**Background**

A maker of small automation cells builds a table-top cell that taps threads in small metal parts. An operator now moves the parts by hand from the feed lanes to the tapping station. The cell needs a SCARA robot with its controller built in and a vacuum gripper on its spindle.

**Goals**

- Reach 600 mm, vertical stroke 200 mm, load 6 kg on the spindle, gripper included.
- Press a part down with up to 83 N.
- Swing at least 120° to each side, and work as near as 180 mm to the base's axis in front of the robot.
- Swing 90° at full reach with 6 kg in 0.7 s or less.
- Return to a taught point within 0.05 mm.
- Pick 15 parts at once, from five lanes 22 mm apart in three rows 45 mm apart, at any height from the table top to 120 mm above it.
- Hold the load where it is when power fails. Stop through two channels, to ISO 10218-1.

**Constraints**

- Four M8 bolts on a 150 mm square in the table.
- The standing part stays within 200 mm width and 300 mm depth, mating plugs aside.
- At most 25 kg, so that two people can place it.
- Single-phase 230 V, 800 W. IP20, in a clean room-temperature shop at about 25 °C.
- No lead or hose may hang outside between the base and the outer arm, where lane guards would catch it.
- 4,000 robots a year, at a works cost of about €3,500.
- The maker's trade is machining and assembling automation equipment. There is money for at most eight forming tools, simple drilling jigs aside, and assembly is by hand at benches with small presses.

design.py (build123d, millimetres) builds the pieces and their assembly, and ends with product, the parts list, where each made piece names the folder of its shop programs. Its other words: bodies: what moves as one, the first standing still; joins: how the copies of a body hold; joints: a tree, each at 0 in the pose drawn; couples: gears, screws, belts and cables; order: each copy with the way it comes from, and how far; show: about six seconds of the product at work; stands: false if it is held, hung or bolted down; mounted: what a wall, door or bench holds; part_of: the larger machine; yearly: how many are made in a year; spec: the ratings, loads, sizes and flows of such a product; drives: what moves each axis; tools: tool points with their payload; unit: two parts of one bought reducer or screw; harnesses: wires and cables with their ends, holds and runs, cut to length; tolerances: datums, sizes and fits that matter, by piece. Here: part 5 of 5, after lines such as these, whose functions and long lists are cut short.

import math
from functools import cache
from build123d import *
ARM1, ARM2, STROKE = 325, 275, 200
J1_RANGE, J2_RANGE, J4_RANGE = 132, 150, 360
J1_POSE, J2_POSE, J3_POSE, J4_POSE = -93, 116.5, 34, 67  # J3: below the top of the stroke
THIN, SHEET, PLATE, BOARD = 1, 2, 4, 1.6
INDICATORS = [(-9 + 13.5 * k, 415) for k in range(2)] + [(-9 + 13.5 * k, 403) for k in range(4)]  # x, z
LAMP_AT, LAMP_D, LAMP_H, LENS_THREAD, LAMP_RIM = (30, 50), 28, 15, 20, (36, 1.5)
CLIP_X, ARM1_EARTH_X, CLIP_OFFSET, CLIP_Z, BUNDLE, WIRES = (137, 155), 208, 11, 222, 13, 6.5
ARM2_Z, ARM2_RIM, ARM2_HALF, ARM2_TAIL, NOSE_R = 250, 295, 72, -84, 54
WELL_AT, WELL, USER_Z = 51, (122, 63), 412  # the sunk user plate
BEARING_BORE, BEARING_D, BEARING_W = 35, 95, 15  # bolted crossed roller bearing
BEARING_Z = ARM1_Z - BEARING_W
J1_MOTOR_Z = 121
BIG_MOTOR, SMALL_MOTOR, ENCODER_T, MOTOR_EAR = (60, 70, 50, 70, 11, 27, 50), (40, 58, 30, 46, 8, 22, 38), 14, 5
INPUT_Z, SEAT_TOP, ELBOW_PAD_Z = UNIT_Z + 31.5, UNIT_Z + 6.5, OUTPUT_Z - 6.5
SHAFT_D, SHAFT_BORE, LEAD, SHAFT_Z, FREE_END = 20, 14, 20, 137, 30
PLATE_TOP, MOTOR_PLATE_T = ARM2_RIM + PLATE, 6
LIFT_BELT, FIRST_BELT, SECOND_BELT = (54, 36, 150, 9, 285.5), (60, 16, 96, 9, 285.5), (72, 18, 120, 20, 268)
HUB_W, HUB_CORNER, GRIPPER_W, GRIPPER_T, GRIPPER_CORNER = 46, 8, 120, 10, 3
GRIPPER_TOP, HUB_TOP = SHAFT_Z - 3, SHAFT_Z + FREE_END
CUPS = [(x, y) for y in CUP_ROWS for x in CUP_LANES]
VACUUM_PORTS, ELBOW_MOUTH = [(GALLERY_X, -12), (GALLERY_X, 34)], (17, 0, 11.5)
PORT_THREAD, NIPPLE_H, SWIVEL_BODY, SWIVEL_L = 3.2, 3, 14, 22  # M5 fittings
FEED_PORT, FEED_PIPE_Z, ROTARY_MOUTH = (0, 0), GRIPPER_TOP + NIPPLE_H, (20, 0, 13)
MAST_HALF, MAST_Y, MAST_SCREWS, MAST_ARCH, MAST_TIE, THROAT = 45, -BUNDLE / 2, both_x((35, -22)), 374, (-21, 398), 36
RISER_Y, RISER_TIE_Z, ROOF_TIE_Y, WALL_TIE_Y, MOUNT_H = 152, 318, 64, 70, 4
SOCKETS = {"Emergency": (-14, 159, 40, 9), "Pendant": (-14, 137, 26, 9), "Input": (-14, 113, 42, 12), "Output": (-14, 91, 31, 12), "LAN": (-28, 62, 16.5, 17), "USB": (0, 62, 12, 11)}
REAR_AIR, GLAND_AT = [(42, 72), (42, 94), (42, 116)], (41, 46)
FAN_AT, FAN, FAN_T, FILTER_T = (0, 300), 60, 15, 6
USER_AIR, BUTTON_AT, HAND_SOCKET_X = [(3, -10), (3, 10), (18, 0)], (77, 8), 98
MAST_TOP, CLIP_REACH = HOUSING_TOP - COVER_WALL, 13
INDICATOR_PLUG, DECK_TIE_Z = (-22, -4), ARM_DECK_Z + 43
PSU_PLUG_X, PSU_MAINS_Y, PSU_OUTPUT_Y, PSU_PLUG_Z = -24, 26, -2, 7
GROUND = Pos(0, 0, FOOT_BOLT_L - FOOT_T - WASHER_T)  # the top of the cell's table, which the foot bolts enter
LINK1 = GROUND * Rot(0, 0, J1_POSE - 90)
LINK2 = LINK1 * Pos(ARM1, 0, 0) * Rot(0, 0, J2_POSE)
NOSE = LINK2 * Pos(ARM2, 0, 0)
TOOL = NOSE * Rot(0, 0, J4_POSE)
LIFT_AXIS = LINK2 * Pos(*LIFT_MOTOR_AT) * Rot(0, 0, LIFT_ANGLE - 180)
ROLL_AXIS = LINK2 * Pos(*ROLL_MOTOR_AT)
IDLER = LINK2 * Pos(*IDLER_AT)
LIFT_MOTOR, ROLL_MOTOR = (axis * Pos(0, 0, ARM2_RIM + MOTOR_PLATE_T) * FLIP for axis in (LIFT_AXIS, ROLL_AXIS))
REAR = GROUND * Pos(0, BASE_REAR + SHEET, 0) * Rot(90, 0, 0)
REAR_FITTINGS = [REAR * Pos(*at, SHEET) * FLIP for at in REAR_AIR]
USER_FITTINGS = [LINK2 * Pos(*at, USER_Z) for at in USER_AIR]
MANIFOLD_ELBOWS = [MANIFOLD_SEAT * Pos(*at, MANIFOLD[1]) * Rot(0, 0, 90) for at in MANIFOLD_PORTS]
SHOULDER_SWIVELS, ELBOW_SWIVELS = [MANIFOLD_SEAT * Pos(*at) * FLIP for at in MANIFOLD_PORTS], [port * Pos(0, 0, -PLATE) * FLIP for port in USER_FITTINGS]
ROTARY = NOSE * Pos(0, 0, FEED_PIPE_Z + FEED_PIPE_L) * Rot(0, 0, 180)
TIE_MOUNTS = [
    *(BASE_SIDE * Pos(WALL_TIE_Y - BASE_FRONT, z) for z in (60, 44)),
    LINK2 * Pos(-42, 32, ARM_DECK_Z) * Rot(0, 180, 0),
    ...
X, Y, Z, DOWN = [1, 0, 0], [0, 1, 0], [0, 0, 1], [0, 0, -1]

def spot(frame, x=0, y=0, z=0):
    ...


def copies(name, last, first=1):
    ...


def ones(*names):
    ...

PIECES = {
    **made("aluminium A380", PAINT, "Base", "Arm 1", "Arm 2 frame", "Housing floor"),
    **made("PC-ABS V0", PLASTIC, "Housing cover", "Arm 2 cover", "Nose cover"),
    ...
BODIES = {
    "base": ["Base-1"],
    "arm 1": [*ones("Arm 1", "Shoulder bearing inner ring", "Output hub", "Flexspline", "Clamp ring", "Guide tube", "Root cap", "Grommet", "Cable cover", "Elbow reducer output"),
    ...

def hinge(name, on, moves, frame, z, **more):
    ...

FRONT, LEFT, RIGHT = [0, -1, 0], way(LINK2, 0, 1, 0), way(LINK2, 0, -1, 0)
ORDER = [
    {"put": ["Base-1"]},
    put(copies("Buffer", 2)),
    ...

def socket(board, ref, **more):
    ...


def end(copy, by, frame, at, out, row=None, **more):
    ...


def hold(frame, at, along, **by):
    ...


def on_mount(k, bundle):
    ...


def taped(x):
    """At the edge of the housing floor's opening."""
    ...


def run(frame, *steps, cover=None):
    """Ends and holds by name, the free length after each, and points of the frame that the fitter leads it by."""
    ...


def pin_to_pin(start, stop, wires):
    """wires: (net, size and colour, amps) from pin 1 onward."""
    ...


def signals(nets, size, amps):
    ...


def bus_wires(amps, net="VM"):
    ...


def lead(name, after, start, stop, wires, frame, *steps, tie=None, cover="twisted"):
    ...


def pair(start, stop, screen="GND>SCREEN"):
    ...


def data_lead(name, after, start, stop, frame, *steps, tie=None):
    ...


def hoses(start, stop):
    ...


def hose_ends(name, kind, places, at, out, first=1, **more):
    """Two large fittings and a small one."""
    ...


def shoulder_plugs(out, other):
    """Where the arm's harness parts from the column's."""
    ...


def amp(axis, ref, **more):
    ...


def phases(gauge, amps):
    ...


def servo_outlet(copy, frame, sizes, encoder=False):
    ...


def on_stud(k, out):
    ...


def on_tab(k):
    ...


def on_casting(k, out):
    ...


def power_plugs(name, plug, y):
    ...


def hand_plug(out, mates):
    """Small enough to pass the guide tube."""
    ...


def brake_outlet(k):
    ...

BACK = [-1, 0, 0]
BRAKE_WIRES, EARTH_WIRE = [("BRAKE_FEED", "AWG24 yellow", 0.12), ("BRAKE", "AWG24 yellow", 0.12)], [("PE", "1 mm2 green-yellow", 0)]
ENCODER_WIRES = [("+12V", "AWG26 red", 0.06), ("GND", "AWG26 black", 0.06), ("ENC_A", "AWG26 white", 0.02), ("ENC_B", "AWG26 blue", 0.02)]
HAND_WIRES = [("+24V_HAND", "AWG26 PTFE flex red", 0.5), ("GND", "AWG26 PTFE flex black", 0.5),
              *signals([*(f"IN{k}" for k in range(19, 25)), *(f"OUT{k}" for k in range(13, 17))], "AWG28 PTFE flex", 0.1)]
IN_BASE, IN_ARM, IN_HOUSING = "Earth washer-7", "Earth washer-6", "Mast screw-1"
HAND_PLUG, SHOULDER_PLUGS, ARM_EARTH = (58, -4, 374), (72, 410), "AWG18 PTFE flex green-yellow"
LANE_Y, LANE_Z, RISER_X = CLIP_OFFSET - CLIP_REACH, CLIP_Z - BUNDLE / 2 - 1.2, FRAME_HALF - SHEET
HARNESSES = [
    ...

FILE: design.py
    lead("J3 encoder", IN_ARM, servo_outlet("Lift motor-1", LIFT_MOTOR, SMALL_MOTOR, True), amp(3, "J4"), ENCODER_WIRES, LINK2, 75, (168, 28, 358), (179, 31, 336)),
    lead("J3 brake", IN_ARM, brake_outlet(1), amp(3, "J5"), BRAKE_WIRES, LINK2, 95, (160, 38, 368), (166, 42, 335)),
    lead("J4 motor", IN_ARM, servo_outlet("Roll motor-1", ROLL_MOTOR, SMALL_MOTOR), amp(4, "J3"), phases(22, 2.5), LINK2, 100, (130, -42, 338), (165, -48, 331)),
    lead("J4 encoder", IN_ARM, servo_outlet("Roll motor-1", ROLL_MOTOR, SMALL_MOTOR, True), amp(4, "J4"), ENCODER_WIRES, LINK2, 135, (140, -25, 374), (175, -25, 372), (198, -30, 345)),
    lead("J4 brake", IN_ARM, brake_outlet(2), amp(4, "J5"), BRAKE_WIRES, LINK2, 148, (140, -30, 381), (185, -32, 371), (208, -36, 348)),
    lead("J4 bus", IN_ARM, amp(2, "J2"), amp(4, "J1"), bus_wires(4.5),
         LINK2, 125, (-14, 31, 386), (18, 19, 360), "tie", 132, (90, -2, 354), (120, -11, 356), (140, -44, 352), tie=on_mount(4, 3.6)),
    data_lead("J4 data", IN_ARM, amp(2, "J8"), amp(4, "J7"),
              LINK2, 145, (-10, 38, 378), (30, 37, 366), (55, 16, 356), "tie", 110, (120, -9, 350), (140, -32, 338), tie=on_mount(8, 2.1)),
    data_lead("J3 data", IN_ARM, amp(4, "J8"), amp(3, "J7"), LINK2, 150, (162, -28, 380), (180, 0, 388), (205, 30, 362), (220, 34, 336)),
    lead("J3 bus", IN_ARM, amp(4, "J2"), amp(3, "J2"), bus_wires(2.3), LINK2, 150, (170, -44, 372), (188, -12, 386), (205, 25, 378), (218, 44, 360)),
    lead("Brake release", "User plate screw-1", end("Brake release button-1", "lead", LINK2, (*BUTTON_AT, USER_Z + SHEET - 14), DOWN, Y), amp(3, "J6"),
         [("RELEASE", "AWG26 grey", 0.12), ("+48V", "AWG26 orange", 0.12)], LINK2, 130, (90, 7, 378), (121, 7.5, 358), (140, 7, 342), (152, 24, 334)),
    {"name": "Power in", "after": "Standoff-1",
     "ends": {"ac1": socket("Drive power board-1", "J2"), "ac2": socket("Drive power board-1", "J3"), **power_plugs("in", "JST VH 3", PSU_MAINS_Y)},
     "holds": {"fork": hold(GROUND, (-36, 140, 180), Z), "tie": hold(GROUND, (4.2 - RISER_X, RISER_Y, RISER_TIE_Z), Z, tie="Housing frame-1")},
     "runs": [run(GROUND, *steps, cover="sleeve") for steps in (
         ("ac1", 125, "fork"), ("ac2", 120, "fork"), ("fork", 143, (-35, 150, 230), (-38, 156, 260), "tie"),
         ("tie", 115, (-46, 134, 336), (-46, 112, 300), "in1"), ("tie", 96, (-47, 130, 342), (-47, 106, 326), "in2"))],
     "wires": [wire for k in (1, 2) for wire in (["L_FUSED", f"ac{k}.1", f"in{k}.1", "AWG16 600 V brown", 4.5], ["N", f"ac{k}.2", f"in{k}.3", "AWG16 600 V blue", 4.5])]},
    {"name": "Power out", "after": "Standoff-1",
     "ends": {"dc": socket("Drive power board-1", "J4"), **power_plugs("out", "Mega-Fit 2x1", PSU_OUTPUT_Y)},
     "holds": {"column": taped(-28), "tie": on_mount(6, 5)},
     "runs": [run(GROUND, "dc", 150, (-40, 114, 135), (-26, 128, 190), "column", 50, (-38, 144, 266), "tie", cover="twisted"),
              run(GROUND, "tie", 60, (-50, 88, 266), "out1"), run(GROUND, "tie", 90, (-50, 94, 268), (-50, 84, 296), "out2")],
     "wires": [wire for k in (1, 2) for wire in (["+48V_IN", f"dc.{k + 2}", f"out{k}.1", "AWG16 PTFE red", 8], ["GND", f"dc.{k}", f"out{k}.2", "AWG16 PTFE black", 8])]},
    lead("Link", IN_HOUSING, socket("Drive power board-1", "J7"), socket("Control board-1", "J7"),
         [("+24V", "AWG22 red", 1.8), ("GND", "AWG22 black", 1.8), *signals(["STOP1", "STOP2", "START", "READ1", "READ2"], "AWG26", 0.05)],
         GROUND, 190, (-20, 100, 108), (-30, 118, 80), (-50, 134, 122)),
    lead("Fan", "Fan nut-1", end("Fan-1", "lead", REAR, (FAN_AT[0] - 15, FAN_AT[1] - FAN / 2, SHEET + FAN_T - 3), FRONT, X), socket("Control board-1", "J11"),
         [("+24V", "AWG26 red", 0.09), ("GND", "AWG26 black", 0.09)], GROUND, 75, (-24, 152, 240), (-31, 145, 220)),
    {"name": "Column", "after": IN_HOUSING,
     "ends": {"drive": socket("Drive power board-1", "J6", amps=13), "data": amp(1, "J8"), "bond": on_tab(1),  # high-current contacts
              "control": socket("Control board-1", "J8"), "panel": socket("Control board-1", "J9"), "leds": socket("Indicator board-1", "J1"),
              "lamp": end("Lamp-1", "lead", GROUND, (*LAMP_AT, MAST_TOP - 20), DOWN, X), **shoulder_plugs(Y, "Arm"),
              **hose_ends("rear", "air union", REAR_FITTINGS, (0, 0, -20), DOWN), **hose_ends("port", "air elbow", MANIFOLD_ELBOWS, ELBOW_MOUTH, X)},
     "holds": {"fork": hold(GROUND, (30, 150, 218), Z), "riser": hold(GROUND, (RISER_X - BUNDLE / 2 - 0.5, RISER_Y, RISER_TIE_Z), Z, tie="Housing frame-1"),
               "top": hold(GROUND, (28, 128, 378), (-0.5, -0.7, 0.5)), "roof": on_mount(5, 11), "lid": on_mount(7, 3)},
     "runs": [run(GROUND, "rear0", 190, (22, 118, 100), (12, 128, 165), "fork"), run(GROUND, "rear1", 160, (32, 122, 120), (22, 132, 170), "fork"),
              run(GROUND, "rear2", 130, (40, 128, 140), "fork"), run(GROUND, "drive", 120, (34, 120, 165), "fork"),
              run(GROUND, "data", 235, (-22, 100, 40), (2, 104, 90), (4, 114, 160), "fork"), run(GROUND, "bond", 120, (4, 128, 215), (10, 128, 180), (24, 142, 185), "fork"),
              run(GROUND, "control", 140, (-4, 138, 172), (4, 140, 145), (22, 148, 170), "fork"), run(GROUND, "panel", 150, (-24, 136, 170), (-6, 124, 156), (18, 136, 185), "fork"),
              run(GROUND, "fork", 102, (34, 153, 255), "riser", 73, (44, 148, 350), "top", cover="braid"),
              ["top", 87, "roof"], ["roof", 51, "port0"], ["roof", 47, "port1"], ["roof", 51, "port2"], ["top", 85, "power"], ["top", 78, "signals"], ["top", 88, "bus"],
              run(GROUND, "top", 105, (30, 70, 386), "lamp"), run(GROUND, "top", 135, (-25, 85, 362), "lid", 135, (-53, -6, 375), (-30, -22, 398), "leds")],
     "wires": [*pin_to_pin("drive", "power", bus_wires(9.5, "VM_ARM>VM")), *pin_to_pin("control", "signals", HAND_WIRES), *(["PE", "bond.1", f"power.{pin}", ARM_EARTH] for pin in (5, 6)),
               *pin_to_pin("panel", "leds", [("+24V", "AWG26 red", 0.03), *signals(["ERROR", "ESTOP", "TEST", "TEACH", "AUTO", "PROGRAM"], "AWG26", 0.005)]),
               ["LAMP", "panel.8", "lamp.2", "AWG26 white", 0.02], ["+24V", "panel.9", "lamp.1", "AWG26 red", 0.02]],
     "cables": [pair("data", "bus"), *hoses("rear", "port")]},
    # The hoses are gripped only in arm 1, and end in swivels over both joints, so they wind loosely round each other but are not wrung.
    # The fine-stranded wires lie loose and greased between them.
    {"name": "Arm", "after": IN_HOUSING,
     "ends": {**shoulder_plugs(FRONT, "Column"), "amp": amp(2, "J1", amps=13), "data": amp(2, "J7"), "hand": hand_plug(BACK, "Hand.to"), "link": on_casting(2, BACK), "deck": on_stud(6, Y),
              **hose_ends("port", "swivel", SHOULDER_SWIVELS, (0, 0, SWIVEL_L), Z), **hose_ends("user", "swivel", ELBOW_SWIVELS, (0, 0, SWIVEL_L), Z, 2, after="User plate screw-1")},
     "holds": {"mast": hold(GROUND, (MAST_TIE[0], MAST_Y + WIRES / 2, MAST_TIE[1]), DOWN, tie="Mast-1"), "shoulder": hold(GROUND, (0, 0, 328), DOWN),
               **{f"clip{k}": hold(LINK1, (x, LANE_Y, LANE_Z), X, by=f"Cable clip-{k}") for k, x in enumerate(CLIP_X, 1)},
               "elbow": hold(LINK2, (0, 0, 350), Z, body="arm 2"), "tab": hold(LINK2, ((WIRES - BUNDLE) / 2, 0, DECK_TIE_Z), Z, tie="Arm deck-1")},
     "runs": [["power", 78, "mast"], ["signals", 88, "mast"], ["bus", 82, "mast"], ["mast", 75, "shoulder"], ["port0", 41, "shoulder"], ["port1", 41, "shoulder"], ["port2", 47, "shoulder"],
              run(LINK1, "shoulder", 245, (0, 0, 262), (14, 0, 226), (50, -1, 213), "clip1", CLIP_X[1] - CLIP_X[0], "clip2",
                  299, (ARM1 - 35, 0, 203), (ARM1 - 8, 0, 212), (ARM1, 0, 240), (ARM1, 0, 290), (ARM1, 0, 335), "elbow"),
              ["clip2", 47, "link"], ["elbow", 38, "user0"], ["elbow", 38, "user1"], ["elbow", 43, "user2"], ["elbow", 39, "tab"],
              run(LINK2, "tab", 85, (-18, 8, 405), (-40, 26, 402), "amp"), run(LINK2, "tab", 105, (-20, 6, 407), (-50, 24, 398), "data"),
              run(LINK2, "tab", 125, (-9, -12, 404), (-4, -23, 392), (22, -17, 374), "hand"), run(LINK2, "tab", 90, (-13, -10, 402), (-10, -20, 380), (3, -17, 362), "deck")],
     "wires": [*pin_to_pin("power", "amp", bus_wires(9.5)), *pin_to_pin("signals", "hand", HAND_WIRES), ["PE", "power.5", "link.1", ARM_EARTH], ["PE", "power.6", "deck.1", ARM_EARTH]],
     "cables": [pair("bus", "data", "SCREEN"), *hoses("port", "user")]},
    lead("Hand", "Jack post nut-1", end("Hand socket-1", "solder", LINK2, (HAND_SOCKET_X, 0, USER_Z + SHEET - 6), DOWN, Y, pitch=1.4), hand_plug(X, "Arm.hand"), HAND_WIRES, LINK2, 60, cover=None),
    {"name": "Vacuum",  # a short bow from the user plate to the rotary elbow
     "ends": {"user": end("Large air port-1", "fitting", USER_FITTINGS[0], (0, 0, 14), Z), "tool": end("Rotary elbow-1", "fitting", ROTARY, ROTARY_MOUTH, X)},
     "runs": [run(LINK2, "user", 340, (40, -9, 520), (140, -5, 566), "tool")],
     "cables": [{"kind": "PU hose 6x4 clear", "d": 6, "from": "user", "to": "tool"}]},

    {"name": "Mains", "after": IN_HOUSING,
     "ends": {"supply": {"by": "open", "at": spot(GROUND, 120, 262, 8), "out": BACK}, "strip": hold(REAR, (*GLAND_AT, 25), Z, by="strip"),
              "drive": socket("Drive power board-1", "J1", fitted_in_place=True), "earth": {**on_stud(1, (0.5, -1, 0)), "after": "Earth washer-1"}},
     "holds": {"gland": hold(REAR, (*GLAND_AT, -7), Z, by="Cable gland-1")},
     "runs": [["supply", 135, "gland", 32, "strip"], run(GROUND, "strip", 175, (46, 112, 34), (42, 88, 26), (30, 104, 52), (30, 122, 78), "drive", cover="sleeve"),
              run(GROUND, "strip", 200, (50, 115, 46), (54, 92, 60), (55, 112, 80), (56, 155, 92), "earth")],
     "cables": [{"kind": "3x1 mains cable", "d": 9, "from": "supply", "to": "strip",
                 "cores": [["L", "1", "1", "brown", 9], ["N", "2", "2", "blue", 9], ["PE", "3", "3", "green-yellow", 0]]}],
     "wires": [["L", "strip.1", "drive.3", "1 mm2 brown", 9], ["N", "strip.2", "drive.1", "1 mm2 blue", 9], ["PE", "strip.3", "earth.1", "1 mm2 green-yellow"]]},
]

product = {
    "name": "SCARA robot, 600 mm reach, 6 kg, with built-in controller and vacuum gripper",
    "yearly": 4000,
    "pieces": PIECES,
    "bodies": BODIES,
    "joins": [
        ["Lip seal-1", "Gear housing-1", "press"],
        ["Guide tube-1", "Tube flange-1", "press"],
        ["Tube bush-1", "Guide tube-1", "press"],
        *[[dowel, "Output hub-1", "press"] for dowel in copies("Drive dowel", 4)],
        *[[bush, "Shaft-1", "press"] for bush in copies("Pipe bush", 2)],
        ["Elbow stator-1", "Elbow motor housing-1", "glue"],
        ["Elbow rotor-1", "Rotor hub-1", "glue"],
        ["Flexspline-1", "Output hub-1", "glue"],  # retaining compound beside the screws
        ["Small idler pulley-1", "Idler shaft-1", "glue"],  # and beside the keys
        ["Large idler pulley-1", "Idler shaft-1", "glue"],
        *[[clamp, "Shaft-1", "clamp"] for clamp in ("Gripper hub-1", *copies("Stop collar", 2))],
        *[[pad, "Base-1", "glue"] for pad in copies("Buffer", 2)],
        *[[pad, "Arm 2 frame-1", "glue"] for pad in copies("Elbow buffer", 2)],
        *[[shoe, pad, "glue"] for shoe, pad in zip(copies("Stop shoe", 2), copies("Elbow buffer", 2))],
        ["Vent mesh-1", "Housing cover-1", "glue"],
        ["Turret sleeve-1", "Arm 2 cover-1", "glue"],
        ["Filter grille-1", "Filter frame-1", "snap"],
        *[[plug, elbow, "press"] for plug, elbow in zip(copies("Port plug", 2), copies("Vacuum elbow", 2))],
        ["Lead bush-1", "Elbow motor cap-1", "press"],
        ["Tail bearing outer ring-1", "Elbow motor cap-1", "press"],
        ["Tail bearing inner ring-1", "Rotor hub-1", "press"],
        ["Brake hub-1", "Lift rotor-1", "glue"],  # the shaft's flat carries the torque
        ["Brake hub-2", "Roll rotor-1", "glue"],
        *[[nut, "Housing frame-1", "press"] for nut in copies("Clinch nut", 4) + copies("Small clinch nut", 2)],
        *[[nut, "Mast-1", "press"] for nut in copies("Clinch nut", 7, 5) + copies("Small clinch nut", 4, 3)],
        *[[stud, sheet, "press"] for stud, sheet in zip(copies("Earth stud", 6), 4 * ["Rear plate-1"] + ones("Housing frame", "Arm deck"))],
        *[[ring, "Idler housing-1", "press"] for ring in copies("Idler bearing outer ring", 2)],
        *[[ring, "Idler shaft-1", "press"] for ring in copies("Idler bearing inner ring", 2)],
        *[[mount, wall, "glue"] for mount, wall in zip(copies("Tie mount", len(TIE_MOUNTS)), ones("Base", "Base", "Arm deck", "Arm deck", "Mast", "Housing frame", "Power board cover", "Arm deck"))],
        *[[pipe, "Housing cover-1", "press"] for pipe in copies("Light pipe", len(INDICATORS))],
        *[[f"{name} socket-1", "Control board-1", "solder"] for name in SOCKETS],
        *[[post, sheet, "press"] for k, sheet in enumerate(ones("Board bracket", "Arm deck", "Amplifier bracket", "Amplifier bracket", "Board bracket", "Rear plate"))
          for post in copies("Clinch standoff", 4 * k + 4, 4 * k + 1)],
    ],
    "joints": [  # the controller's ranges; the pads stop J1 within 6 degrees of its ends and J2 within 4, and the collars lie 4 mm beyond J3's
        # With J1 far round, the controller stops J2 sooner, before arm 2 or the tool meets the base
        hinge("J1", "base", "arm 1", GROUND, BEARING_Z + BEARING_W / 2, range=[-J1_RANGE - J1_POSE, J1_RANGE - J1_POSE]),
        hinge("J2", "arm 1", "arm 2", LINK2, ARM2_Z, range=[-J2_RANGE - J2_POSE, J2_RANGE - J2_POSE]),
        hinge("J4", "arm 2", "spline nut", NOSE, ARM2_Z, range=[-J4_RANGE - J4_POSE, J4_RANGE - J4_POSE]),
        {"name": "J3", "type": "slide", "on": "spline nut", "moves": "shaft", "at": spot(NOSE, z=ARM2_Z), "axis": Z, "range": [J3_POSE - STROKE, J3_POSE]},
        hinge("shoulder rotor", "base", "shoulder rotor", GROUND, J1_MOTOR_Z),
        hinge("elbow rotor", "arm 2", "elbow rotor", LINK2, SEAT_TOP),
        hinge("ball nut", "arm 2", "ball nut", NOSE, PLATE_TOP),
        hinge("lift rotor", "arm 2", "lift rotor", LIFT_AXIS, PLATE_TOP),
        hinge("idler", "arm 2", "idler", IDLER, PLATE_TOP),
        hinge("roll rotor", "arm 2", "roll rotor", ROLL_AXIS, PLATE_TOP),
        hinge("rotary elbow", "shaft", "rotary elbow", ROTARY, ROTARY_MOUTH[2] / 2, range=[J4_POSE - J4_RANGE, J4_POSE + J4_RANGE]),
    ],
    "couples": [
        {"follows": "shoulder rotor", "drive": "J1", "ratio": -80, "between": ones("Wave generator", "Flexspline"), "unit": True},
        {"follows": "elbow rotor", "drive": "J2", "ratio": 50, "between": ones("Elbow reducer input", "Elbow reducer"), "unit": True},
        # The ball nut also turns 1 to 1 with J4, so that the shaft keeps its height as it rolls
        {"follows": "ball nut", "drive": "J3", "ratio": -360 / LEAD, "between": ones("Ball nut", "Shaft"), "unit": True},
        {"follows": "lift rotor", "drive": "ball nut", "ratio": LIFT_BELT[0] / LIFT_BELT[1], "between": ones("Lift motor pulley", "Lift pulley"), "belt": "Lift belt-1"},
        {"follows": "idler", "drive": "J4", "ratio": SECOND_BELT[0] / SECOND_BELT[1], "between": ones("Small idler pulley", "Roll pulley"), "belt": "Second roll belt-1"},
        {"follows": "roll rotor", "drive": "idler", "ratio": FIRST_BELT[0] / FIRST_BELT[1], "between": ones("Roll motor pulley", "Large idler pulley"), "belt": "First roll belt-1"},
        {"follows": "rotary elbow", "drive": "J4", "ratio": -1, "between": ones("Rotary elbow", "Rotary stem")},  # its hose holds it while the shaft turns
    ],
    "drives": [
        {"joint": "J1", "by": ones("Shoulder motor", "Shoulder rotor"), "rated": 53, "peak": 137, "speed": 225},
        {"joint": "J2", "by": ones("Elbow stator", "Elbow rotor"), "rated": 22, "peak": 56, "speed": 380},
        {"joint": "J3", "by": ones("Lift motor", "Lift rotor"), "rated": 120, "peak": 360, "speed": 1000, "brake": True, "with": "J4"},
        {"joint": "J4", "by": ones("Roll motor", "Roll rotor"), "rated": 4, "peak": 12, "speed": 1800, "brake": True},  # unbraked, the load would screw the shaft down
    ],
    "tools": [{"on": "Shaft-1", "at": spot(TOOL, z=SHAFT_Z), "payload_kg": 6}],
    "tolerances": {"together": [["Output hub", "Arm 1"]]},  # their dowel holes are reamed as a marked pair
    "harnesses": HARNESSES,
    "order": ORDER,
    "show": [
        {"move": {"J3": 30}, "seconds": 0.4},
        {"move": {"J1": 150, "J2": -160, "J4": 190}, "seconds": 1.6},
        {"move": {"J3": -100}, "seconds": 0.7},
        {"move": {"J3": 30}, "seconds": 0.7},
        {"move": {"J1": 0, "J2": 0, "J4": 0}, "seconds": 1.6},
        {"move": {"J3": 0}, "seconds": 0.5},
    ],
    "part_of": "robot cell, to whose table it is bolted",
    "stands": False,
    "mounted": ["Base-1", *copies("Foot bolt", 4)],
    "spec": {"grams": 22600, "volts": 230, "watts": 800, "ip": 20, "mates": [["Base-1", "holes 150"]],
             "loads": [{"on": "Shaft-1", "newtons": 59, "way": DOWN, "at": spot(TOOL, z=SHAFT_Z)}, {"on": "Shaft-1", "newtons": 83, "way": Z, "at": spot(TOOL, z=SHAFT_Z)}],
             # The gripper works at 0.8 bar below the air round it, not above
             "flows": [{"of": "air", "bar": 0.8, "in": spot(TOOL, *CUPS[0], GRIPPER_TOP - GRIPPER_T - 2), "out": spot(TOOL, *FEED_PORT, GRIPPER_TOP + 6), "bore": 1.5}]},
}
